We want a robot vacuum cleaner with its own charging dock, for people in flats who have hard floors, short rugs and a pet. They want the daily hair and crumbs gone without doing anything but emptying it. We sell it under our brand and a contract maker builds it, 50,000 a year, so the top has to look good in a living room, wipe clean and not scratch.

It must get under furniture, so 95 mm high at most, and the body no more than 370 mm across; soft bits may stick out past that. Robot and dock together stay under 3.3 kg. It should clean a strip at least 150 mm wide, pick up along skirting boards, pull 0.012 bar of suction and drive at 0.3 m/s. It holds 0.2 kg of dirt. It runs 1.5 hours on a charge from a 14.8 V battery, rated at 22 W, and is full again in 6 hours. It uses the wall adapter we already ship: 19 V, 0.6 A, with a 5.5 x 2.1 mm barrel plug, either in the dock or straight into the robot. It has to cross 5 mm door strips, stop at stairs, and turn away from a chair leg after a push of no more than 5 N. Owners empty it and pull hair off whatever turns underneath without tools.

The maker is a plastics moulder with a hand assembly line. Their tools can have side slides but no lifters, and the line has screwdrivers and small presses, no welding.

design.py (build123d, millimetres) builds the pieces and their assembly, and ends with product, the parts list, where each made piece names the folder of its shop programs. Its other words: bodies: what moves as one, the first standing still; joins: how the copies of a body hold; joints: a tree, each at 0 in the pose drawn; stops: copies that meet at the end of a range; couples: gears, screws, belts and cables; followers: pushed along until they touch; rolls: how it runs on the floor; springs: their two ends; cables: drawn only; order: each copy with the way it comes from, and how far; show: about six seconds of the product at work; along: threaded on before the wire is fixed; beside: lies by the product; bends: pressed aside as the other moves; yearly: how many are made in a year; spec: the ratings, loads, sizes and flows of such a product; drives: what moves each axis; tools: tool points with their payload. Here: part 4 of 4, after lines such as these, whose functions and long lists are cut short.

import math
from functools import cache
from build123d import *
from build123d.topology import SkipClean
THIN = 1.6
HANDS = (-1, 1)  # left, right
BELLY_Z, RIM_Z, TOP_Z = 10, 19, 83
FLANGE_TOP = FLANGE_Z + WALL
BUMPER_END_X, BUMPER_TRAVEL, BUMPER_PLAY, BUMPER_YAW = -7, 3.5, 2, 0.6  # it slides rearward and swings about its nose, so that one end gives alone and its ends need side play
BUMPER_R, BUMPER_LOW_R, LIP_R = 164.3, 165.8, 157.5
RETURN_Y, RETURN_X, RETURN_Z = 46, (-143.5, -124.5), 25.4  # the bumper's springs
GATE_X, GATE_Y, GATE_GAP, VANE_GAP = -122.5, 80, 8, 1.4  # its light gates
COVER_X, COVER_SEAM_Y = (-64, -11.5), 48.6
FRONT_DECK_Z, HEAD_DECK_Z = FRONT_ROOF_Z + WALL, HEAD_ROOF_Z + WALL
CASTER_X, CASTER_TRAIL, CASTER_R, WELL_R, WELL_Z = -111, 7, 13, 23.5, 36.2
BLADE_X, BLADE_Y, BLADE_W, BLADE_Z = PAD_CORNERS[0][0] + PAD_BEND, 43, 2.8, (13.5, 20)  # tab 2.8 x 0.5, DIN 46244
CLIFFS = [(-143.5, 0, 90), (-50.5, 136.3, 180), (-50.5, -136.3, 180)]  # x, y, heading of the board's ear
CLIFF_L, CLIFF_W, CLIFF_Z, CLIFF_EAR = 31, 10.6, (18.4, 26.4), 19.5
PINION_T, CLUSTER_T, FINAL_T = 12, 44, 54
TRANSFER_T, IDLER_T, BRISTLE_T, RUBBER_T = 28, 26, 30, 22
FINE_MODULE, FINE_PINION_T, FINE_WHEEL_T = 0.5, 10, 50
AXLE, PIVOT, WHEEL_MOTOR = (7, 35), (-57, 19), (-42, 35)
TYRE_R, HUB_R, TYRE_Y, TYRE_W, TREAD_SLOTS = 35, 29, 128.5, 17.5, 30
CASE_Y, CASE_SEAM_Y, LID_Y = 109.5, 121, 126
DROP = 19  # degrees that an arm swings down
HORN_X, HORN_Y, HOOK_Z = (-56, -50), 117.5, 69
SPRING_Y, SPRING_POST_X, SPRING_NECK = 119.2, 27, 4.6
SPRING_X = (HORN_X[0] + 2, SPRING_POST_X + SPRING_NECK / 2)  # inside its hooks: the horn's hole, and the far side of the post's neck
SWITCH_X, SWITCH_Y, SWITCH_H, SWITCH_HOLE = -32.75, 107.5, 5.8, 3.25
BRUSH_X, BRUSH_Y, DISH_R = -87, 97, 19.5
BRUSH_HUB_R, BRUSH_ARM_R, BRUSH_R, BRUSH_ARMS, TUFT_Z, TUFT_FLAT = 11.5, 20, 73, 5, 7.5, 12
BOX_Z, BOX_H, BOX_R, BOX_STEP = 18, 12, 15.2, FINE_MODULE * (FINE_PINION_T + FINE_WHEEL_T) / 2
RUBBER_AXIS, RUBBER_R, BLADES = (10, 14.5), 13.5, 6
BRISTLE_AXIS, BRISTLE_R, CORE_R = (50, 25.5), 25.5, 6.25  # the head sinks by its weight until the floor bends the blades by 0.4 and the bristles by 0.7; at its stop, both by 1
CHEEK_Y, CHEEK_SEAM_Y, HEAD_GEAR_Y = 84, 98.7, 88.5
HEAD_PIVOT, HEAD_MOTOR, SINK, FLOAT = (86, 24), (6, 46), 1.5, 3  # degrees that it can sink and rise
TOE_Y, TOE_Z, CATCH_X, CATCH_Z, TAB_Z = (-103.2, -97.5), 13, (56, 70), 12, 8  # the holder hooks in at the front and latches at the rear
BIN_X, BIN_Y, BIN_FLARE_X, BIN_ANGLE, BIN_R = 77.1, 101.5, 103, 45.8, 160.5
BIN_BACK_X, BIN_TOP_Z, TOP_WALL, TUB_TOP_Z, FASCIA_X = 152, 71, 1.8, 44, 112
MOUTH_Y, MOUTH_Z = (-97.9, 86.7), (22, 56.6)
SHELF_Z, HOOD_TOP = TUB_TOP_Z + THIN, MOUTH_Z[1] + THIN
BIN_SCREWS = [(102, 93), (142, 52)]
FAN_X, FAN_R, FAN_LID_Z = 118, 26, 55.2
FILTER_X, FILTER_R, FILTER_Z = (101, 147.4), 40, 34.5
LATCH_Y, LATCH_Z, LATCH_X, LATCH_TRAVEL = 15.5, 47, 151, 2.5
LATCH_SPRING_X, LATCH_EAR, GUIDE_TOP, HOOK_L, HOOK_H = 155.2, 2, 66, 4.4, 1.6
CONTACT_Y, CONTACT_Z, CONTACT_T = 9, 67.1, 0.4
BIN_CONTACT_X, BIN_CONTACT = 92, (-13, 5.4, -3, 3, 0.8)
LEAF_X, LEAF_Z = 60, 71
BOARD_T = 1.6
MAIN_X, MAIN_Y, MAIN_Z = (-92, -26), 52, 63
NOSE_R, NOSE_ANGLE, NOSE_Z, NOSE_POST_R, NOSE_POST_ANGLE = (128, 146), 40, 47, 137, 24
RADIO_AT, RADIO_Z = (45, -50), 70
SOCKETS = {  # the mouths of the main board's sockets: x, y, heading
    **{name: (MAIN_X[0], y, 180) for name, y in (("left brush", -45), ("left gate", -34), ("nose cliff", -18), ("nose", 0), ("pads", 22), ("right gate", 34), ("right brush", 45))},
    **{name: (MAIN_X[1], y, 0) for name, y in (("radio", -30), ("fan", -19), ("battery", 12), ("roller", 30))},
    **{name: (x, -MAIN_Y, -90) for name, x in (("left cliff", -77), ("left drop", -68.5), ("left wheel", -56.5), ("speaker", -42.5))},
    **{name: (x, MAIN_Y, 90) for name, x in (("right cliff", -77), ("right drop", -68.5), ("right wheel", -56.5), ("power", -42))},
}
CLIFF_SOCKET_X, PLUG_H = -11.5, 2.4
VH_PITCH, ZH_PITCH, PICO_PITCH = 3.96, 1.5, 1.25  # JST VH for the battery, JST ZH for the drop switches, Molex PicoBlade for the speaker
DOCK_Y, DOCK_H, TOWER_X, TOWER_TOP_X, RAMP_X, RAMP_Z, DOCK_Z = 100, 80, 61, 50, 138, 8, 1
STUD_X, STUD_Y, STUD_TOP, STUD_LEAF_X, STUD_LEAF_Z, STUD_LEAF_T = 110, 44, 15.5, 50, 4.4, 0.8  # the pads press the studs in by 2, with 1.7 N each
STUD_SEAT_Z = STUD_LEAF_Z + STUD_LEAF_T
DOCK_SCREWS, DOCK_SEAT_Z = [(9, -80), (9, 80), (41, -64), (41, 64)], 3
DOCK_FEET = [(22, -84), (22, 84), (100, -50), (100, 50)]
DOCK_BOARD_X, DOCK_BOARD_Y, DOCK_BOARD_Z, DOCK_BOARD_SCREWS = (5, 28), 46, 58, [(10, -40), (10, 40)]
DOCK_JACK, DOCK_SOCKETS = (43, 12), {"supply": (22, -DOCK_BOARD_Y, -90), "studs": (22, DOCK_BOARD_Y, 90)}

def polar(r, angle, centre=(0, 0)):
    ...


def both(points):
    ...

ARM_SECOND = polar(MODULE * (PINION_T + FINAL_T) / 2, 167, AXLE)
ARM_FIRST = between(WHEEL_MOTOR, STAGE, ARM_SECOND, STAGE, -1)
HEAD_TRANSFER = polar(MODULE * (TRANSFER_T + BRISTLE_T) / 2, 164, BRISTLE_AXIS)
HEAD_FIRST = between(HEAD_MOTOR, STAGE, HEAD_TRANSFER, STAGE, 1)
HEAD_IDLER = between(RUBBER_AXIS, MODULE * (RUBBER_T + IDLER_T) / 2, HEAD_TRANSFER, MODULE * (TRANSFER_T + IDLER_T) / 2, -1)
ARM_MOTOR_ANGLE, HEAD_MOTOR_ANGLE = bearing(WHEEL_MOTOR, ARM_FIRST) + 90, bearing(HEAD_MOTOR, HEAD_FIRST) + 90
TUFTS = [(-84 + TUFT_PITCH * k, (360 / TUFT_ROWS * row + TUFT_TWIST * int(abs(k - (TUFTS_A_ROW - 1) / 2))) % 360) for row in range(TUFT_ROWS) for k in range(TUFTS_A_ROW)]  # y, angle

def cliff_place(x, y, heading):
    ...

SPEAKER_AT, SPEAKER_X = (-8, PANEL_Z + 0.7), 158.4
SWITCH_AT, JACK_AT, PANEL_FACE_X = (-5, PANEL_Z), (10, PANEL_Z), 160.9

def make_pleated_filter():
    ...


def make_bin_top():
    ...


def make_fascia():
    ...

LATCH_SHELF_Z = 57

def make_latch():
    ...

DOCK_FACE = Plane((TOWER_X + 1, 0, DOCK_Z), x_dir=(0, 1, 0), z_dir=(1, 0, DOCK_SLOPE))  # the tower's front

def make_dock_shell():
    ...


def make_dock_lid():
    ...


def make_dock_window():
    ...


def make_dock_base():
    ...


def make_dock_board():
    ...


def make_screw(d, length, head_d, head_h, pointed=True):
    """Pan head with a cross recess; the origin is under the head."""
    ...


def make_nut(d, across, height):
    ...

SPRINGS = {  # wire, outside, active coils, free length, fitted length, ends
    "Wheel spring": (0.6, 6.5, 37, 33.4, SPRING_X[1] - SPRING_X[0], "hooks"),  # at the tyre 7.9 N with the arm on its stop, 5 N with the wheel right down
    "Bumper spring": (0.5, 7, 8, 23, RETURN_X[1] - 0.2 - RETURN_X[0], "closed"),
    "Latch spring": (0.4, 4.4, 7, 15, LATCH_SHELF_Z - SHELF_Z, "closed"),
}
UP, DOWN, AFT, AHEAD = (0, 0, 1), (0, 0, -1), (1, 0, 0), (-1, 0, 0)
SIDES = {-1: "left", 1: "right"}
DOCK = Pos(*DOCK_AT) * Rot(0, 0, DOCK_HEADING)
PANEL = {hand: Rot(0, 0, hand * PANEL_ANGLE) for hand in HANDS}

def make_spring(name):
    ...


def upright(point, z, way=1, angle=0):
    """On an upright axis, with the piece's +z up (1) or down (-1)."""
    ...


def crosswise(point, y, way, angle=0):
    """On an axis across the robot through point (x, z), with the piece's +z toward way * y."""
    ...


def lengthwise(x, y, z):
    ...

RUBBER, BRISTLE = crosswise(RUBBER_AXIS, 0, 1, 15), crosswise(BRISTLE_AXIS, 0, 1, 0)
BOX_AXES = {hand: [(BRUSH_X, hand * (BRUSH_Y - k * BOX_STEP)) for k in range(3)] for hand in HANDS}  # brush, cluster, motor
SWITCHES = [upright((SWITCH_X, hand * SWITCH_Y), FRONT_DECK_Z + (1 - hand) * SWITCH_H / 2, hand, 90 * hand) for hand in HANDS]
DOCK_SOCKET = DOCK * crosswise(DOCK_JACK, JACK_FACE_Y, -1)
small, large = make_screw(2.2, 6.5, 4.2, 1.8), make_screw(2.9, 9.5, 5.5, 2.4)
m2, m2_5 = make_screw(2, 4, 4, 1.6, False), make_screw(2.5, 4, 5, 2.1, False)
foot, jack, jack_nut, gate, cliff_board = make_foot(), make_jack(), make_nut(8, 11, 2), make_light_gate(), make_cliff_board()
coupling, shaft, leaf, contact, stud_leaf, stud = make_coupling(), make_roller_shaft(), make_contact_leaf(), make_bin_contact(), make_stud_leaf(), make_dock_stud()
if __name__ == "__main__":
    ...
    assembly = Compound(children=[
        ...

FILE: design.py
        Pos(0, 0, FILTER_Z + 2) * make_pleated_filter(),  # Pleated filter-1
        Location() * make_bin_top(),  # Bin top-1
        Location() * make_fascia(),  # Bin fascia-1
        *[upright(p, TUB_TOP_Z, -1) * make_screw(2.2, 9.5, 4.2, 1.8) for p in both(BIN_SCREWS)],  # Bin screw
        Location() * make_latch(),  # Bin latch-1
        Pos(LATCH_SPRING_X, 0, SHELF_Z) * make_spring("Latch spring"),  # Latch spring-1
        *[Pos(BIN_CONTACT_X, hand * CONTACT_Y, CONTACT_Z) * contact for hand in HANDS],  # Bin contact
        *[upright(p, CONTACT_Z + 0.4) * small for p in both([(BIN_CONTACT_X, CONTACT_Y)])],  # Contact screw
        DOCK * make_dock_shell(),  # Dock shell-1
        DOCK * make_dock_base(),  # Dock base-1
        DOCK * make_dock_lid(),  # Dock lid-1
        DOCK * DOCK_FACE.location * make_dock_window(),  # Dock window-1
        DOCK * Pos(0, 0, DOCK_BOARD_Z) * make_dock_board(),  # Dock board-1
        DOCK_SOCKET * jack,  # Barrel socket-2
        DOCK_SOCKET * Pos(0, 0, -4.2) * jack_nut,  # Socket nut-2
        *[DOCK * Pos(STUD_LEAF_X, hand * STUD_Y, STUD_LEAF_Z) * stud_leaf for hand in HANDS],  # Stud leaf
        *[DOCK * Pos(STUD_X, hand * STUD_Y, STUD_SEAT_Z) * stud for hand in HANDS],  # Dock stud
        *[DOCK * upright(p, STUD_SEAT_Z) * m2 for p in both([(STUD_LEAF_X, STUD_Y)])],  # Stud screw
        *[DOCK * Pos(*p, STUD_LEAF_Z - THIN - 1.6) * make_nut(2, 4, 1.6) for p in both([(STUD_LEAF_X, STUD_Y)])],  # Stud nut
        *[DOCK * upright(p, DOCK_BOARD_Z, -1) * small for p in DOCK_BOARD_SCREWS],  # Dock screw
        *[DOCK * upright(p, DOCK_SEAT_Z, -1) * small for p in DOCK_SCREWS],  # Dock screw
        *[DOCK * Pos(*p, DOCK_Z) * foot for p in DOCK_FEET],  # Dock foot
    ])


# ---------------------------------------------------------------- product


def made(name, material, finish, **more):
    return {name: {"folder": name.lower().replace(" ", "_"), "material": material, "finish": finish, **more}}


def bought(name, what, material=None, finish=None, grams=None, **more):
    return {name: {"bought": what, **{k: v for k, v in (("material", material), ("finish", finish), ("grams", grams)) if v}, **more}}


def motor(name, what, grams, screws, thread, pitch, shaft_grams):
    tapped = [{"male": False, "d": thread, "pitch": pitch, "from": [x, 0, 0], "to": [x, 0, -3]} for x in (-screws / 2, screws / 2)]
    return bought(name, what, "steel", "zinc steel", grams, threads=tapped) | bought(name + " shaft", what, "steel", "steel", shaft_grams)


def copies(name, *numbers):
    return [f"{name}-{n}" for n in numbers]


def of(hand, *names):
    """The left (1, 3, 5 ...) or right (2, 4, 6 ...) copies; a name may come with their count a side."""
    first = (hand + 3) // 2
    return [f"{name}-{first + 2 * k}" for name, count in (n if isinstance(n, tuple) else (n, 1) for n in names) for k in range(count)]


def one(hand, name):
    return of(hand, name)[0]


def handed(hand, name):
    return f"{SIDES[hand].capitalize()} {name}-1"


def put(names, way=None, travel=100, **more):
    return {"put": [names] if isinstance(names, str) else names, **({"from": list(way), "travel": travel} if way else {}), **more}


def group(name, *steps):
    return {"group": name, "steps": list(steps)}


def at(point, y=0):
    return [point[0], y, point[1]]


def hinge(name, on, moves, point, axis, **more):
    return {"name": name, "type": "hinge", "on": on, "moves": moves, "at": list(point), "axis": list(axis), **more}


def geared(follows, drive, ratio, follower, driver):
    return {"follows": follows, "drive": drive, "ratio": -ratio, "between": [follower, driver]}


def aim(place, way):
    """A direction of a placed piece, in the product's frame."""
    return [round(v, 4) for v in (place * Pos(*way)).position - place.position]


BLACK, BLUE, YELLOW, DARK, PALE = "#26262a plastic", "#76849a paint", "#f6b60b plastic", "#140c0c plastic", "#ece9e0 plastic"
SMALL_SCREWS = ["Cliff", "Board", "Leaf", "Strip", "Gate", "Lid", "Brush case", "Brush", "Cheek", "Cover", "Lip", "Fan", "Contact", "Dock"]
LARGE_SCREWS = ["Shell", "Battery", "Bracket", "Wheel", "Gearbox", "Block", "Spring"]
DROP_SWITCH = "wheel-drop microswitch with lever, 12.8 x 5.8, 30 V 0.1 A"
PIECES = {}
for entry in [
    *[made(name, "ABS", BLACK) for name in ("Chassis", "Battery cover", "Left wheel bracket", "Right wheel bracket", "Left pivot block", "Right pivot block", "Left bumper strip", "Right bumper strip",
                                            "Wheel hub", "Bin top", "Fan lid", "Impeller", "Caster shell", "Front roller core", "Rear roller core", "Dock shell", "Dock base")],
    *[made(name, "ABS", BLACK) for name in ("Left gear case", "Right gear case", "Left gear lid", "Right gear lid")],
    *[made(name, "PA6", BLACK) for name in ("Brush case", "Brush lid")],
    *[made(name, "ABS", BLUE) for name in ("Top shell", "Bumper", "Bin fascia")],
    *[made(name, "ABS", YELLOW) for name in ("Roller housing", "Head gear case", "Head gear cover", "End holder", "Bin latch", "Brush hub")],
    *[made(name, "ABS", DARK) for name in ("Speaker panel", "Switch panel")],
    *[made(name, "PC", DARK) for name in ("Bumper window", "Dock window")],
    *[made(name, "PC", "clear") for name in ("Bin tub", "Cliff window")],
    *[made(name, "acetal (POM)", PALE) for name in ("First cluster", "Final gear", "Idler", "Rear roller gear", "Brush gear")],
    *[made(name, "PA6", "#ddd8b8 plastic") for name in ("Second cluster", "Transfer gear", "Front roller gear", "Brush cluster")],
    *[made(name, "brass C360", "brass") for name in ("Pinion", "Brush pinion")],
    *[made(name, "rubber NR", "black rubber") for name in ("Rub strip", "Bin lip")],
    *[made(name, "brass C260", "nickel", set=True) for name in ("Left charge pad", "Right charge pad")],
    *[made(name, "phosphor bronze", "nickel", flexible=True) for name in ("Contact leaf", "Stud leaf")],
    *[made(name, "cold-heading steel C10C", "zinc steel") for name in ("Caster stem", "Coupling")],
    *[made(name, "spring steel", "steel") for name in SPRINGS],
    *[made(name, "FR4", "#17171a plastic") for name in ("Main board", "Nose board", "Cliff board")],
    made("Dock board", "FR4", "#1c6b3a plastic"),
    made("Dock lid", "ABS", "#4a4a4e plastic"),
    made("Fan housing", "ABS", "white plastic"),
    made("Filter frame", "ABS", "white plastic"),
    made("Trim bar", "mild steel S235", "zinc steel"),
    *[made(name, "TPE", "#2e2e33 rubber") for name in ("Tyre", "Rubber blades")],
    *[made(name, "acetal (POM)", BLACK) for name in ("Caster fork", "Bearing cap")],
    made("Roller shaft", "stainless steel 304", "stainless steel"),
    made("Bin contact", "brass C260", "nickel"),
    made("Dock stud", "brass C260", "nickel"),
    bought("Top glass", "toughened glass disc 305 x 3, printed on the back", "glass", "#b3ada8 paint", 545),
    bought("Glass tape", "double-sided acrylic foam tape 0.5, die-cut ring 300 x 260", "foam", "black foam", 6),
    bought("Battery", "lithium-ion pack 4S1P 18650, 14.8 V 2500 mAh, with 10 A protection board, thermistor and a three-way JST VH socket", "lithium-ion cells", "#2a5fc0 plastic", 190),
    motor("Wheel motor", "small brushed DC motor 385, 12 V, 9500 rpm, with Hall encoder and suppression capacitors", 78, 16, 2.5, 0.45, 0.5),
    motor("Roller motor", "small brushed DC motor 385, 14.4 V, 15000 rpm, with suppression capacitors", 75, 16, 2.5, 0.45, 0.5),
    motor("Brush motor", "small brushed DC motor 370, 12 V, 4500 rpm, with knurled shaft and suppression capacitors", 48, 17, 3, 0.5, 0.25),
    motor("Fan motor", "flat brushless motor 24 x 12 with driver, 14.8 V 10 W, 15000 rpm, with knurled shaft", 24, 17, 2, 0.4, 0.25),
    bought("Drop switch", DROP_SWITCH, "pbt", "black plastic", 0.5),
    bought("Drop switch lever", DROP_SWITCH, "stainless steel 301", "stainless steel", 0.1),
    bought("Light gate", "slotted optical sensor, 8 mm gap, 3.3 V, with plug", "pbt", "black plastic", 1.5),
    bought("Radio module", "Wi-Fi module 2.4 GHz on its carrier, 3.3 V, with plug", "FR4", "#1c8b4a plastic", 4),
    bought("Display", "four-digit LED display with serial driver, 3.3 V", "pbt", "black plastic", 6),
    bought("Touch spring", "touch-key spring 7 x 16, nickel-plated", "spring steel", "nickel", 0.3),
    bought("Speaker", "voice speaker 20 mm, 32 ohm 0.5 W", "steel", "zinc steel", 2.5),
    bought("Power switch", "miniature snap-in rocker switch 15 x 10.5, 30 V 3 A", "nylon", "black plastic", 2),
    bought("Barrel socket", "JACK 5.5x2.1", finish="black plastic"),
    bought("Socket nut", "panel nut M8 x 1, 11 across flats", "brass", "nickel", 0.9, threads=[{"male": False, "d": 8, "pitch": 1, "from": [0, 0, 0], "to": [0, 0, 2]}]),
    bought("Side tuft", "tuft of nylon bristles 0.2 x 62", "nylon bristles", "#5a585e plastic", 0.5),
    bought("Roller tuft", "tuft of nylon bristles 0.15 x 23", "nylon bristles", "#2c2b2e plastic", 0.1),
    bought("Filter mesh", "nylon filter mesh, 100 micron, cut to shape", "fabric", "#dfe3e8 fabric", 0.5),
    bought("Filter gasket", "EPDM foam seal strip 4 x 1.5, self-adhesive", "foam", "black foam", 0.2),
    bought("Pleated filter", "pleated HEPA filter element 77 x 44 x 5.5", "paper", "white", 3),
    bought("Axle bush", "sintered bronze bush 8 x 12 x 8", "sintered bronze", "bronze", 3.3),
    bought("Journal bush", "sintered bronze bush 6 x 9 x 4", "sintered bronze", "bronze", 0.9),
    bought("Cover bush", "sintered bronze bush 4 x 8 x 3", "sintered bronze", "bronze", 0.75),
    bought("Roller bush", "sintered bronze bush 4 x 8 x 4", "sintered bronze", "bronze", 1),
    bought("Coupling bush", "sintered bronze bush 5 x 8 x 4", "sintered bronze", "bronze", 0.8),
    bought("Roller clip", "DIN6799 3.2"),
    bought("Pad receptacle", "push-on receptacle 2.8 x 0.5, DIN 46247, crimped on its lead", "brass", "nickel", 0.3),
    bought("Dock foot", "FOOT 10x1"),
    *[bought(name, f"ISO2338 3x{length}") for name, length in (("Caster axle", 30), ("Arm pin", 22), ("Head pin", 12))],
    *[bought(f"{name} gear pin", f"needle roller 2 x {length}, DIN 5402, length h13", "hardened steel, 60 HRC", "ground steel", round(0.0245 * length, 2)) for name, length in (("Wheel", 15.8), ("Brush", 11.8), ("Head", 19.8))],  # never over length, and 0.3 short of their holes
    *[bought(name + " screw", "TAPPING 2.2x6.5", finish="blackened steel") for name in SMALL_SCREWS],
    *[bought(name + " screw", "TAPPING 2.9x9.5", finish="blackened steel") for name in LARGE_SCREWS],
    bought("Bin screw", "TAPPING 2.2x9.5", finish="blackened steel"),
    bought("Trim screw", "TAPPING 2.2x16"),
    bought("Switch screw", "TAPPING 1.8x10"),
    bought("Stud screw", "ISO7045 M2x4"),  # the machine screws all carry a dry nylon locking patch; a liquid locker would craze the ABS
    bought("Stud nut", "ISO4032 M2"),
    bought("Motor screw", "ISO7045 M2.5x4"),
    bought("Brush motor screw", "ISO7045 M3x4"),
    bought("Fan motor screw", "ISO7045 M2x4"),
]:
    PIECES |= entry

ROLLER_TUFTS = copies("Roller tuft", *range(1, len(TUFTS) + 1))
BODIES = {
    "frame": ["Chassis-1"],
    "bumper": ["Bumper-1", "Bumper window-1", "Rub strip-1", "Left bumper strip-1", "Right bumper strip-1", *copies("Strip screw", *range(1, 7))],
    "caster fork": ["Caster fork-1", "Caster stem-1", "Caster axle-1"],
    "caster ball": copies("Caster shell", 1, 2),
    "head": ["Roller housing-1", "Head gear case-1", "Head gear cover-1", "End holder-1", "Roller motor-1", *copies("Head pin", 1, 2), *copies("Motor screw", 5, 6), *copies("Head gear pin", 1, 2, 3),
             *copies("Coupling bush", 1, 2), *copies("Roller bush", 1, 2), *copies("Bearing cap", 1, 2), *copies("Cover bush", 1, 2), *copies("Cheek screw", 1, 2, 3), *copies("Cover screw", 1, 2, 3, 4)],
    "roller rotor": ["Roller motor shaft-1", "Pinion-3"],
    "roller cluster": ["First cluster-3"],
    "transfer gear": ["Transfer gear-1"],
    "idler": ["Idler-1"],
    "rubber roller": ["Front roller core-1", "Rubber blades-1", "Roller shaft-1", "Roller clip-1", "Coupling-1", "Front roller gear-1"],
    "bristle roller": ["Rear roller core-1", "Roller shaft-2", "Roller clip-2", "Coupling-2", "Rear roller gear-1", *ROLLER_TUFTS],
    "bin": ["Bin top-1", "Bin tub-1", "Bin lip-1", "Fan housing-1", "Fan lid-1", "Fan motor-1", "Filter frame-1", "Filter gasket-1", "Filter mesh-1", "Pleated filter-1", "Bin fascia-1", "Latch spring-1", *copies("Lip screw", 1, 2, 3),
            *copies("Fan motor screw", 1, 2), *copies("Fan screw", 1, 2, 3), *copies("Bin screw", 1, 2, 3, 4), *copies("Bin contact", 1, 2), *copies("Contact screw", 1, 2)],
    "latch": ["Bin latch-1"],
    "fan": ["Fan motor shaft-1", "Impeller-1"],
}
ACROSS = (0, -1, 0)  # a wheel that turns this way rolls forward

JOINTS = [
    {"name": "bumper", "type": "turn-slide", "on": "frame", "moves": "bumper", "at": [-LIP_R, 0, FLANGE_TOP - 1], "axis": AFT, "about": UP,
     "range": {"slide": [0, BUMPER_TRAVEL], "turn": [-BUMPER_YAW, BUMPER_YAW]}, "after": {"bumper.slide": BUMPER_TRAVEL / 2}},
    hinge("caster swivel", "frame", "caster fork", (CASTER_X, 0, WELL_Z), UP),
    hinge("caster roll", "caster fork", "caster ball", (CASTER_X + CASTER_TRAIL, 0, CASTER_R), ACROSS),
    hinge("head float", "frame", "head", at(HEAD_PIVOT), (0, 1, 0), range=[-SINK, FLOAT], lifted=True, holds_by="load"),  # the floor carries it, by the rollers
    hinge("bristle roller", "head", "bristle roller", at(BRISTLE_AXIS), (0, 1, 0)),
    hinge("rubber roller", "head", "rubber roller", at(RUBBER_AXIS), (0, 1, 0)),
    *[hinge(name, "head", name, at(point, 94), (0, 1, 0)) for name, point in (("transfer gear", HEAD_TRANSFER), ("idler", HEAD_IDLER), ("roller cluster", HEAD_FIRST), ("roller rotor", HEAD_MOTOR))],
    {"name": "bin", "type": "slide", "on": "frame", "moves": "bin", "at": [BIN_X, 0, TUB_TOP_Z], "axis": AFT, "range": [0, 100], "comes_out": True, "after": {"bin latch": LATCH_TRAVEL}},
    {"name": "bin latch", "type": "slide", "on": "bin", "moves": "latch", "at": [LATCH_SPRING_X, 0, LATCH_SHELF_Z], "axis": DOWN, "range": [0, LATCH_TRAVEL]},
    hinge("fan", "bin", "fan", (FAN_X, 0, FAN_LID_Z), DOWN),
]
COUPLES = [
    geared("transfer gear", "bristle roller", BRISTLE_T / TRANSFER_T, "Transfer gear-1", "Rear roller gear-1"),
    geared("idler", "transfer gear", TRANSFER_T / IDLER_T, "Idler-1", "Transfer gear-1"),
    geared("rubber roller", "idler", IDLER_T / RUBBER_T, "Front roller gear-1", "Idler-1"),
    geared("roller cluster", "transfer gear", CLUSTER_T / PINION_T, "First cluster-3", "Transfer gear-1"),
    geared("roller rotor", "roller cluster", CLUSTER_T / PINION_T, "Pinion-3", "First cluster-3"),
]
STOPS = [
    *[{"joint": "bumper.slide", "at": value, "between": ["Bumper-1", "Chassis-1"]} for value in (0, BUMPER_TRAVEL)],
    {"joint": "head float", "at": -SINK, "between": ["Roller housing-1", "Left wheel bracket-1"]},
    {"joint": "head float", "at": FLOAT, "between": ["Head gear case-1", "Chassis-1"]},
    {"joint": "bin", "at": 0, "between": ["Bin top-1", "Chassis-1"]},
    {"joint": "bin latch", "at": 0, "between": ["Bin latch-1", "Bin top-1"]},
    {"joint": "bin latch", "at": LATCH_TRAVEL, "between": ["Bin latch-1", "Fan housing-1"]},
]
JOINS = [
    ["Glass tape-1", "Top shell-1", "glue"], ["Top glass-1", "Glass tape-1", "glue"], ["Speaker-1", "Speaker panel-1", "glue"], ["Power switch-1", "Switch panel-1", "snap"],
    ["Bumper window-1", "Bumper-1", "glue"], ["Rub strip-1", "Bumper-1", "glue"],
    *[[name, "Main board-1", "solder"] for name in ("Display-1", *copies("Touch spring", 1, 2, 3))],
    ["Caster shell-1", "Caster shell-2", "glue"], ["Caster stem-1", "Caster fork-1", "press"], ["Caster axle-1", "Caster fork-1", "press"],
    ["Head pin-1", "Roller housing-1", "press"], ["Head pin-2", "Head gear cover-1", "press"], ["End holder-1", "Roller housing-1", "snap"],
    *[[f"Roller bush-{k}", f"Bearing cap-{k}", "press"] for k in (1, 2)],
    *[[name, "Head gear case-1", "press"] for name in (*copies("Head gear pin", 1, 2, 3), *copies("Coupling bush", 1, 2))], *[[name, "Head gear cover-1", "press"] for name in copies("Cover bush", 1, 2)],
    ["Pinion-3", "Roller motor shaft-1", "press"], ["Front roller gear-1", "Coupling-1", "press"], ["Rear roller gear-1", "Coupling-2", "press"],
    ["Front roller core-1", "Roller shaft-1", "overmould"], ["Rubber blades-1", "Front roller core-1", "overmould"], ["Rear roller core-1", "Roller shaft-2", "overmould"],
    *[[tuft, "Rear roller core-1", "press"] for tuft in ROLLER_TUFTS],  # each is driven in folded round a wire staple
    ["Impeller-1", "Fan motor shaft-1", "press"], ["Bin tub-1", "Fan housing-1", "snap"],
    *[[name, "Filter frame-1", "glue"] for name in ("Filter gasket-1", "Filter mesh-1", "Pleated filter-1")], ["Filter gasket-1", "Fan housing-1", "press"],  # the filter is a push fit, and is renewed whole
    ["Dock lid-1", "Dock shell-1", "glue"], ["Dock window-1", "Dock shell-1", "glue"],
    *[[foot, "Dock base-1", "glue"] for foot in copies("Dock foot", 1, 2, 3, 4)],
]
# Wheels: 0.008 N m at the motor through 60.5 to 1 at 75%; the drivers limit the peak. Rollers: 14.4 and 10.6 to 1. Side brushes: 25 to 1.
DRIVES = [
    {"joint": "bristle roller", "by": ["Roller motor-1", "Roller motor shaft-1"], "rated": 0.08, "peak": 0.18, "speed": 5200},
    {"joint": "fan", "by": ["Fan motor-1", "Fan motor shaft-1"], "rated": 0.005, "peak": 0.01, "speed": 90000},
]
FOLLOWERS, MODULES = [], []
SPRUNG = [{"copy": "Latch spring-1", "from": ["bin", [LATCH_SPRING_X, 0, SHELF_Z]], "to": ["latch", [LATCH_SPRING_X, 0, LATCH_SHELF_Z]]}]
for hand, side in SIDES.items():
    out, inward, y = (0, hand, 0), (0, -hand, 0), hand * 118
    case, lid, bracket = (handed(hand, name) for name in ("gear case", "gear lid", "wheel bracket"))
    arm, wheel, brush = f"{side} arm", f"{side} wheel", f"{side} brush"
    BODIES |= {
        arm: [case, lid, *of(hand, "Wheel motor", ("Motor screw", 2), ("Wheel gear pin", 2), "Axle bush", "Journal bush", ("Lid screw", 3))],
        wheel: of(hand, "Wheel hub", "Tyre", "Final gear", "Wheel screw"),
        f"{wheel} second": of(hand, "Second cluster"),
        f"{wheel} first": of(hand, "First cluster"),
        f"{wheel} rotor": of(hand, "Wheel motor shaft", "Pinion"),
        f"{side} drop lever": of(hand, "Drop switch lever"),
        brush: of(hand, "Brush hub", "Brush gear", "Brush screw", ("Side tuft", BRUSH_ARMS)),
        f"{brush} cluster": of(hand, "Brush cluster"),
        f"{brush} rotor": of(hand, "Brush motor shaft", "Brush pinion"),
    }
    JOINTS += [
        hinge(arm, "frame", arm, at(PIVOT, y), (0, 1, 0), range=[0, DROP], lifted=True),
        hinge(wheel, arm, wheel, at(AXLE, hand * (TYRE_Y + TYRE_W / 2)), ACROSS),
        *[hinge(f"{wheel} {name}", arm, f"{wheel} {name}", at(point, y), ACROSS) for name, point in (("second", ARM_SECOND), ("first", ARM_FIRST), ("rotor", WHEEL_MOTOR))],
        hinge(f"{side} drop lever", "frame", f"{side} drop lever", (SWITCH_X - 5.3, hand * (SWITCH_Y - 5.4), FRONT_DECK_Z + SWITCH_H / 2), (0, 0, hand), range=[-14, 0]),
        *[hinge(name, "frame", name, (*point, BOX_Z + 6), (0, 0, hand)) for name, point in zip((brush, f"{brush} cluster", f"{brush} rotor"), BOX_AXES[hand])],  # its front sweeps inward
    ]
    COUPLES += [
        geared(f"{wheel} second", wheel, FINAL_T / PINION_T, *of(hand, "Second cluster", "Final gear")),
        geared(f"{wheel} first", f"{wheel} second", CLUSTER_T / PINION_T, *of(hand, "First cluster", "Second cluster")),
        geared(f"{wheel} rotor", f"{wheel} first", CLUSTER_T / PINION_T, *of(hand, "Pinion", "First cluster")),
        geared(f"{brush} cluster", brush, FINE_WHEEL_T / FINE_PINION_T, *of(hand, "Brush cluster", "Brush gear")),
        geared(f"{brush} rotor", f"{brush} cluster", FINE_WHEEL_T / FINE_PINION_T, *of(hand, "Brush pinion", "Brush cluster")),
    ]
    STOPS += [{"joint": arm, "at": value, "between": [case, "Chassis-1"]} for value in (0, DROP)]
    FOLLOWERS.append({"joint": f"{side} drop lever", "between": [one(hand, "Drop switch lever"), case], "toward": 1})
    DRIVES += [
        {"joint": wheel, "by": of(hand, "Wheel motor", "Wheel motor shaft"), "rated": 0.3, "peak": 0.6, "speed": 490},
        {"joint": brush, "by": of(hand, "Brush motor", "Brush motor shaft"), "rated": 0.04, "peak": 0.1, "speed": 1080},
    ]
    SPRUNG += [
        {"copy": one(hand, "Wheel spring"), "from": [arm, [SPRING_X[0], hand * SPRING_Y, HOOK_Z]], "to": ["frame", [SPRING_X[1], hand * SPRING_Y, HOOK_Z]]},
        {"copy": one(hand, "Bumper spring"), "from": ["bumper", [RETURN_X[0], hand * RETURN_Y, RETURN_Z]], "to": ["frame", [RETURN_X[1] - 0.2, hand * RETURN_Y, RETURN_Z]]},
    ]
    JOINS += [
        *[[pin, case, "press"] for pin in of(hand, ("Wheel gear pin", 2), "Journal bush")], [one(hand, "Axle bush"), lid, "press"], [one(hand, "Arm pin"), bracket, "press"],
        [*of(hand, "Pinion", "Wheel motor shaft"), "press"], [*of(hand, "Tyre", "Wheel hub"), "overmould"],
        [*of(hand, "Brush pinion", "Brush motor shaft"), "press"], [*of(hand, "Brush gear pin", "Brush case"), "press"],
        *[[one(hand, "Brush hub"), tuft, "overmould"] for tuft in of(hand, ("Side tuft", BRUSH_ARMS))],
        [*of(hand, "Dock stud", "Stud leaf"), "solder"], [one(hand, "Stud nut"), "Dock base-1", "press"],
        [handed(hand, "charge pad"), "Chassis-1", "stake"],  # its two tabs are folded over
        [one(hand, "Pad receptacle"), handed(hand, "charge pad"), "press"],
    ]
    MODULES += [
        group(f"{side} wheel", put(of(hand, "Wheel hub")), put(of(hand, "Tyre"), out, 25)),
        group(f"{side} lid", put(lid), put(of(hand, "Axle bush"), out, 15)),
        group(f"{side} wheel motor", put(of(hand, "Wheel motor", "Wheel motor shaft")), put(of(hand, "Pinion"), out, 20)),
        group(f"{side} brush motor", put(of(hand, "Brush motor", "Brush motor shaft")), put(of(hand, "Brush pinion"), DOWN, 20)),
        group(f"{side} wheel module", put(case), put(f"@{side} wheel motor", inward, 20), put(of(hand, ("Motor screw", 2)), out, 20),
              put(of(hand, ("Wheel gear pin", 2), "Journal bush"), out, 25), *[put(of(hand, name), out, 25) for name in ("First cluster", "Second cluster", "Final gear")], put(f"@{side} lid", out, 30),
              put(of(hand, ("Lid screw", 3)), out, 25), put(f"@{side} wheel", out, 25), put(of(hand, "Wheel screw"), out, 20), put(bracket, DOWN, 30), put(of(hand, "Arm pin"), out, 30)),
        group(f"{side} brush lid", put(of(hand, "Brush lid")), put(f"@{side} brush motor", UP, 15), put(of(hand, ("Brush motor screw", 2)), DOWN, 20)),
        group(f"{side} gearbox", put(of(hand, "Brush case")), put(of(hand, "Brush gear pin"), UP, 20), put(of(hand, "Brush gear"), UP, 30), put(of(hand, "Brush cluster"), UP, 20),
              put(f"@{side} brush lid", UP, 20), put(of(hand, ("Brush case screw", 2)), DOWN, 20)),
        group(f"{side} brush", put(of(hand, ("Side tuft", BRUSH_ARMS))), put(of(hand, "Brush hub"), UP, 15)),
    ]

RIGHT, LEFT = (0, 1, 0), (0, -1, 0)
TUFT_STEPS = sorted({(angle, y < 0) for y, angle in TUFTS})
ORDER = [  # tyres, brush hubs, roller cores and blades are moulded in place
    *MODULES,
    group("caster ball", put("Caster shell-1"), put("Caster shell-2", RIGHT, 15)),
    group("caster", put("Caster fork-1"), put("@caster ball", DOWN, 30), put("Caster axle-1", RIGHT, 40)),
    group("head cover", put("Head gear cover-1"), put("Head pin-2", RIGHT, 15), put(copies("Cover bush", 1, 2), LEFT, 15)),
    group("roller motor", put(["Roller motor-1", "Roller motor shaft-1"]), put("Pinion-3", RIGHT, 20)),
    group("head case", put("Head gear case-1"), put(copies("Coupling bush", 1, 2), LEFT, 10), put("@roller motor", LEFT, 20), put(copies("Motor screw", 5, 6), RIGHT, 25),
          put(copies("Head gear pin", 1, 2, 3), RIGHT, 25), put(copies("Coupling", 1, 2), LEFT, 25)),
    group("head", put("Roller housing-1"), put("Head pin-1", LEFT, 15), put("@head case", RIGHT, 50), put(copies("Cheek screw", 1, 2, 3), RIGHT, 30),
          *[put(name, RIGHT, 25) for name in ("First cluster-3", "Transfer gear-1", "Idler-1", "Front roller gear-1", "Rear roller gear-1")], put("@head cover", RIGHT, 20), put(copies("Cover screw", 1, 2, 3, 4), RIGHT, 20)),
    *[group(f"bearing {k}", put(f"Bearing cap-{k}"), put(f"Roller bush-{k}", LEFT, 10)) for k in (1, 2)],
    group("rubber roller", put("Roller shaft-1"), put("Front roller core-1", RIGHT, 190), put("Rubber blades-1", RIGHT, 190), put("@bearing 1", LEFT, 12), put("Roller clip-1", AHEAD, 10)),
    group("bristle roller", put("Roller shaft-2"), put("Rear roller core-1", RIGHT, 190),
          *[put([name for name, (y, a) in zip(ROLLER_TUFTS, TUFTS) if (a, y < 0) == row], aim(BRISTLE, (*polar(1, row[0]), 0)), 30) for row in TUFT_STEPS], put("@bearing 2", LEFT, 12), put("Roller clip-2", AHEAD, 10)),
    group("speaker panel", put("Speaker panel-1"), put("Speaker-1", aim(PANEL[-1], AHEAD), 15)),
    group("switch panel", put("Switch panel-1"), put(["Power switch-1", "Barrel socket-1"], aim(PANEL[1], AFT), 25), put("Socket nut-1", aim(PANEL[1], AHEAD), 20)),
    group("main board", put("Main board-1"), put(["Display-1", *copies("Touch spring", 1, 2, 3)], UP, 20)),
    group("bumper", put("Bumper-1"), put(["Bumper window-1", "Rub strip-1"], AHEAD, 130)),
    group("fan", put("Fan lid-1"), put(["Fan motor-1", "Fan motor shaft-1"], UP, 15), put(copies("Fan motor screw", 1, 2), DOWN, 15), put("Impeller-1", DOWN, 15)),
    group("filter", put("Filter frame-1"), put("Filter mesh-1", UP, 15), put("Pleated filter-1", UP, 15), put("Filter gasket-1", UP, 15)),
    group("tub", put("Bin tub-1"), put("Bin lip-1", DOWN, 15), put(copies("Lip screw", 1, 2, 3), DOWN, 15)),
    group("bin", put("Fan housing-1"), put("@fan", UP, 30), put(copies("Fan screw", 1, 2, 3), UP, 25), put("Latch spring-1", UP, 30), put("Bin latch-1", UP, 30), put("Bin top-1", UP, 40), put("Bin fascia-1", AFT, 60),
          put(copies("Bin screw", 1, 2, 3, 4), DOWN, 25), put(copies("Bin contact", 1, 2), UP, 15), put(copies("Contact screw", 1, 2), UP, 15), put("@filter", DOWN, 20), put("@tub", DOWN, 30)),
    *[group(f"{side} stud", put(of(hand, "Stud leaf")), put(of(hand, "Dock stud"), UP, 10)) for hand, side in SIDES.items()],
    group("dock base", put("Dock base-1"), put(copies("Stud nut", 1, 2), DOWN, 15), put("@left stud", UP, 30), put("@right stud", UP, 30), put(copies("Stud screw", 1, 2), UP, 30), put("Barrel socket-2", aim(DOCK, LEFT), 20), put("Socket nut-2", aim(DOCK, RIGHT), 20)),
    group("dock", put("Dock shell-1"), put("Dock board-1", DOWN, 70), put(copies("Dock screw", 1, 2), DOWN, 70), put("@dock base", DOWN, 30), put(copies("Dock screw", 3, 4, 5, 6), DOWN, 15),
          put("Dock lid-1", UP, 10), put("Dock window-1", aim(DOCK * DOCK_FACE.location, UP), 20), put(copies("Dock foot", 1, 2, 3, 4), DOWN, 10)),
    put("Chassis-1"),
    put(["Left charge pad-1", "Right charge pad-1"], DOWN, 20), put(copies("Pad receptacle", 1, 2), UP),
    put(copies("Cliff window", *range(1, 7)), UP), put(copies("Cliff board", 1, 2, 3), UP), put(copies("Cliff screw", 1, 2, 3), UP),
    put("@caster", DOWN, 50), put("Caster stem-1", UP), put("Trim bar-1", UP), put(copies("Trim screw", 1, 2), UP),
    put("@left gearbox", UP), put("@right gearbox", UP), put(copies("Gearbox screw", 1, 2, 3, 4), UP),
    put(copies("Light gate", 1, 2), UP), put(copies("Gate screw", 1, 2), UP),
    put("@head", DOWN),  # the chassis lies on its back for this, and the brackets then hold the head's lugs
    put("@left wheel module", DOWN), put("@right wheel module", DOWN), put(copies("Bracket screw", 1, 2, 3, 4), DOWN, 30),
    put(copies("Wheel spring", 1, 2), UP, 30), put(copies("Spring screw", 1, 2), UP, 30),
    *[put(of(hand, "Drop switch", "Drop switch lever"), UP, 30) for hand in HANDS], put(copies("Switch screw", 1, 2), UP, 30),
    put("@main board", UP, 30), put(["Nose board-1", "Radio module-1"], UP, 50), put(copies("Board screw", *range(1, 8)), UP, 50),
    put(copies("Contact leaf", 1, 2), UP, 20), put(copies("Leaf screw", 1, 2), UP, 20),
    put("@speaker panel", UP), put("@switch panel", UP),
    put("@bumper", UP), put(copies("Bumper spring", 1, 2), UP), put("Left bumper strip-1", DOWN, 30), put("Right bumper strip-1", DOWN, 30), put(copies("Strip screw", *range(1, 7)), DOWN, 30),
    put("@bin", AFT),
    put("Top shell-1", UP), put(copies("Shell screw", 1, 2, 3, 4), DOWN, 60), put("Glass tape-1", UP, 20), put("Top glass-1", UP, 20),
    put(["Left pivot block-1", "Right pivot block-1"], DOWN, 40), put(copies("Block screw", 1, 2), DOWN, 40),
    put("Battery-1", DOWN, 60), put("Battery cover-1", path=[[2, 0, 0], [0, 0, -30]], turn={"at": [COVER_X[0], 0, BELLY_Z], "axis": RIGHT, "angle": 25}), put(copies("Battery screw", 1, 2), DOWN, 30),
    *[put(name, path=[[0, -4.1, 0], [0, 0, -70]]) for name in ("@rubber roller", "@bristle roller")],
    put("End holder-1", path=[[3.4, 0, -0.85], [0, 0, -40]], turn={"at": [-5, 0, TOE_Z + 0.1], "axis": RIGHT, "angle": 14}),
    put("@left brush", DOWN, 25), put("@right brush", DOWN, 25), put(copies("Brush screw", 1, 2), DOWN, 20),
    put("@dock", UP),
]


def cable(d, colour, start, *way, on="frame", to="frame"):
    """Its two ends are (point, direction), and the points between them lie on the body that it goes to."""
    points = [start[0], *way[:-1], way[-1][0]]
    runs = [Vector(b) - Vector(a) for a, b in zip(points, points[1:])]
    directions = [Vector(start[1]), *[a.normalized() + b.normalized() for a, b in zip(runs, runs[1:])], Vector(way[-1][1])]
    listed = lambda v: [round(c, 2) for c in Vector(v)]
    return {"d": d, "finish": f"{colour} plastic", "through": [[to if k else on, listed(p), listed(v.normalized())] for k, (p, v) in enumerate(zip(points, directions))]}


def end(place, point, way):
    """A terminal of a placed piece, and the way that its wire runs."""
    return (place * Pos(*point)).position, aim(place, way)


def plug(socket, along=0, z=MAIN_Z, depth=0):
    x, y, heading = socket
    return (*polar(along, heading + 90, polar(-depth, heading, (x, y))), z + BOARD_T + PLUG_H), (*polar(-1, heading), 0)


LEADS, THREE_LEADS = ((-1, "red"), (1, "black")), ((-1, "red"), (0, "white"), (1, "black"))
ROLLER_MOTOR, SPEAKER = crosswise(HEAD_MOTOR, CHEEK_Y, 1, HEAD_MOTOR_ANGLE), PANEL[-1] * lengthwise(SPEAKER_X, *SPEAKER_AT)
POWER_SWITCH, POWER_JACK = (PANEL[1] * lengthwise(PANEL_FACE_X, *point) for point in (SWITCH_AT, JACK_AT))
cliff_end = lambda cliff, k: end(cliff_place(*cliff), (CLIFF_SOCKET_X + 2 * k, 0, CLIFF_Z[1] + BOARD_T + 6), UP)
in_dock = lambda *point: (DOCK * Pos(*point)).position
CABLES = [
    *[cable(1.8, colour, ((-19.6, 12 + VH_PITCH * k, 31.4), DOWN), (-18.6 + 2 * k, 6, 18), (-18.6 + 2 * k, -12, 16), (-18.6 + 2 * k, -22, 29), (-18.6 + 2 * k, -12, 44), (-18.6 + 2 * k, 7 + k, 49), (-17.5, 12 + 2.5 * k, 61),
            plug(SOCKETS["battery"], VH_PITCH * k, MAIN_Z + 2, 3)) for k, colour in THREE_LEADS],  # 130 long, in a loop behind the pack: it is plugged outside the bay
    cable(3.2, "white", ((-NOSE_R[0], 0, NOSE_Z + BOARD_T + PLUG_H), AFT), (-110, 0, 59), plug(SOCKETS["nose"])),
    *[cable(1, colour, cliff_end(CLIFFS[0], k), (-137, -13 + 1.2 * k, 41), (-124.3, -16 + 1.2 * k, 45), (-119 + 1.5 * k, -18, 55), (-105, -18 - 1.5 * k, 63), plug(SOCKETS["nose cliff"], 2 * k)) for k, colour in THREE_LEADS],
    cable(3, "white", ((RADIO_AT[0] - 15, RADIO_AT[1] + 11.5, RADIO_Z + 2.3), RIGHT), (20, -30, 71), (-10, -30, 70.5), plug(SOCKETS["radio"])),
    cable(1.2, "red", ((BLADE_X, BLADE_Y, BLADE_Z[1] + 7), UP), (-110.5, 40.5, 46), (-105, 29, 60), plug(SOCKETS["pads"], -1)),
    cable(1.2, "black", ((BLADE_X, -BLADE_Y, BLADE_Z[1] + 7), UP), (-110.5, -40.5, 46), (-103, -22, 53), (-101, 12, 54), plug(SOCKETS["pads"], 1)),
]
for k, colour in LEADS:
    CABLES += [
        cable(1.2, colour, end(ROLLER_MOTOR, (k * 9.1, 0, -41.3), DOWN), (5 + 2 * k, 31, 59), (4 + 2 * k, 30 + k, 68), (-6, 30 + k, 72 + k), plug(SOCKETS["roller"], k), on="head"),
        cable(1.2, colour, ((LEAF_X - 4.5, k * CONTACT_Y, LEAF_Z + CONTACT_T), AHEAD), (30, k * 5 - 6, 69.5), (-10, k - 18, 69.5), plug(SOCKETS["fan"], k)),
        cable(1.2, colour, ((BIN_CONTACT_X + 4.4, k * CONTACT_Y, CONTACT_Z), DOWN), (99, k * 7.5, 61.5), ((FAN_X - 11.8, k * 3, 60), AFT), on="bin", to="bin"),
        cable(1, colour, end(SPEAKER, (k * 3, 0, -4), DOWN), (58 + k, -130, 42), (58 + k, -118, 64), (46, -100 + k, 69.5), (0, -76 + k, 69.5), (-20, -56 + k, 65), (-37, -59 + k, 65.5), plug(SOCKETS["speaker"], k * PICO_PITCH / 2)),
        cable(1, colour, end(POWER_SWITCH, (k * 2.5, 0, -15), DOWN), (61 + k, 122, 42), (60 + k, 116, 64), (46, 101 + k, 69.5), (0, 77 + k, 69.5), (-20, 56 + k, 65), (-37, 59 + k, 65.5), plug(SOCKETS["power"], k - 2)),
        cable(1.2, colour, end(POWER_JACK, (0, k * 2, -13), DOWN), (53, 126 + k, 42), (54 + k, 116, 64), (44, 105 + k, 69.5), (0, 81 + k, 70), (-31, 76 + k, 71), (-43 + k, 62, 69), plug(SOCKETS["power"], k + 2)),
        cable(1.2, colour, end(DOCK_SOCKET, (k * 2, 0, -13), DOWN), in_dock(33 + k, -76, 26), in_dock(22 + k, -60, 57), end(DOCK, *plug(DOCK_SOCKETS["supply"], k, DOCK_BOARD_Z))),
        cable(1.2, colour, end(DOCK, (STUD_LEAF_X - 4, -k * STUD_Y, STUD_SEAT_Z), UP), in_dock(34, 18 - k * 30, 26), in_dock(22 + k, 59, 52), end(DOCK, *plug(DOCK_SOCKETS["studs"], k, DOCK_BOARD_Z))),
    ]
for hand, side in SIDES.items():
    via = lambda *points: [(x, hand * y, z) for x, y, z in points]
    encoder = end(crosswise(WHEEL_MOTOR, hand * CASE_Y, hand, ARM_MOTOR_ANGLE), (10.2, 0, -45.8), DOWN)
    CABLES.append(cable(3.2, "white", encoder, *via((-31, 54.5, 44), (-25, 63, 51), (-26, 66, 61), (-38, 69, 69), (-53, 63, 68)), plug(SOCKETS[f"{side} wheel"]), on=f"{side} arm"))
    for k, colour in THREE_LEADS:
        out = -k * hand  # the two light gates are alike, not mirrored
        CABLES += [
            cable(1, colour, cliff_end(CLIFFS[(3 - hand) // 2], k), *via((-50 - k, 137 - k, 49), (-75 - k, 124 + k, 62), (-72, 90, 69 + 1.2 * k), (-73 - 1.2 * k * hand, 64, 69)), plug(SOCKETS[f"{side} cliff"], 2 * k)),
            cable(1, colour, ((GATE_X + 3, hand * (GATE_Y - GATE_GAP / 2 - 2 + 1.2 * out), 28), AFT), *via((-109 + 1.2 * out, 68, 38), (-107 + 1.2 * out, 54, 58), (-103 + out, 38 + out, 65)), plug(SOCKETS[f"{side} gate"], 2 * k)),
        ]
    for k, colour in LEADS:
        CABLES += [
            cable(1, colour, ((BRUSH_X + 8.05 * k, BOX_AXES[hand][2][1], BOX_Z + BOX_H + 34.3), UP), *via((-93 + 5 * k, 62, 71 + k), (-101 - k, 51, 69)), plug(SOCKETS[f"{side} brush"], k * hand)),
            cable(1, colour, end(SWITCHES[(hand + 1) // 2], (2.54 * (k - 1), -5, 2.9), (0, -1, 0)), *via((-21 + k, 99, 62), (-30, 89 - k, 63), (-56, 83 - k, 63.5), (-67 + k, 70, 65)), plug(SOCKETS[f"{side} drop"], -k * hand * ZH_PITCH / 2)),
        ]

product = {
    "name": "Robot vacuum cleaner with tandem rollers and charging dock",
    "yearly": 50000,
    "pieces": PIECES,
    "bodies": BODIES,
    "joins": JOINS,
    "joints": JOINTS,
    "stops": STOPS,
    "couples": COUPLES,
    "followers": FOLLOWERS,
    "springs": SPRUNG,
    "bends": [["Side tuft-5", "Left gear case-1"]],
    "drives": DRIVES,
    # Rails: 19 V 0.6 A from a wall adapter, which isn't drawn, through the dock's studs or the barrel socket to a CN3765 that charges by itself, with 0.5 A up to 16.65 V, and wakes a flat pack;
    # 14.8 V from the pack, through 10 A plugs, an 8 A fuse and a P-FET whose gate the power switch pulls, for the motors (1.5 A running, 6.2 A at most);
    # 3.3 V 0.5 A from the AP63203, which a diode from each of those feeds, for the controller, radio, display, touch chip and sensors.
    # Wheel motors: a DRV8871 each, limited to 1.4 A, in six-way cables with their encoders. Roller motor: a DRV8870, limited to 1.8 A. Side brushes and fan: an AO3400A with a flyback diode; all in two wires,
    # the fan's through the bin's contacts. Cliff boards: three-way cables (pulsed lamp, echo, ground); light gates: three-way; drop switches and speaker: two wires; nose board: eight; radio: four.
    # There are no brakes or stop button: the power switch cuts all drives, and the drop switches and cliff sensors stop them through the controller.
    "cables": CABLES,
    "order": ORDER,
    "beside": ["Dock base-1", *copies("Dock foot", 1, 2, 3, 4)],  # the whole dock stands on these, apart from the robot
    "rolls": {"along": AHEAD, "wheels": [["left wheel", "Tyre-1"], ["right wheel", "Tyre-2"], ["caster roll", "Caster shell-1", "Caster shell-2"]]},
    "tools": [{"on": "Bin tub-1", "at": [115, 0, 25], "payload_kg": 0.2}],
    "show": [
        {"move": {"roll": 120, "left brush": 720, "right brush": 720, "bristle roller": 1440, "fan": 3600}, "seconds": 3, "steady": True},
        {"move": {"bumper.slide": BUMPER_TRAVEL}, "seconds": 0.4},
        {"move": {"bumper.slide": 0, "roll": 0, "caster swivel": 180, "left brush": 1080, "right brush": 1080, "bristle roller": 2160, "fan": 5400}, "seconds": 1.6},
        {"move": {"bin latch": LATCH_TRAVEL}, "seconds": 0.4},
        {"move": {"bin": 90}, "seconds": 1},
    ],
    "spec": {
        "grams": 2900,
        "volts": 14.8, "watts": 22, "run_hours": 1.5,
        "flows": [{"of": "air", "bar": 0.012, "in": [BIN_X + 3, 0, sum(MOUTH_Z) / 2], "out": [BIN_BACK_X + 3, 20, 30]}],
    },
}
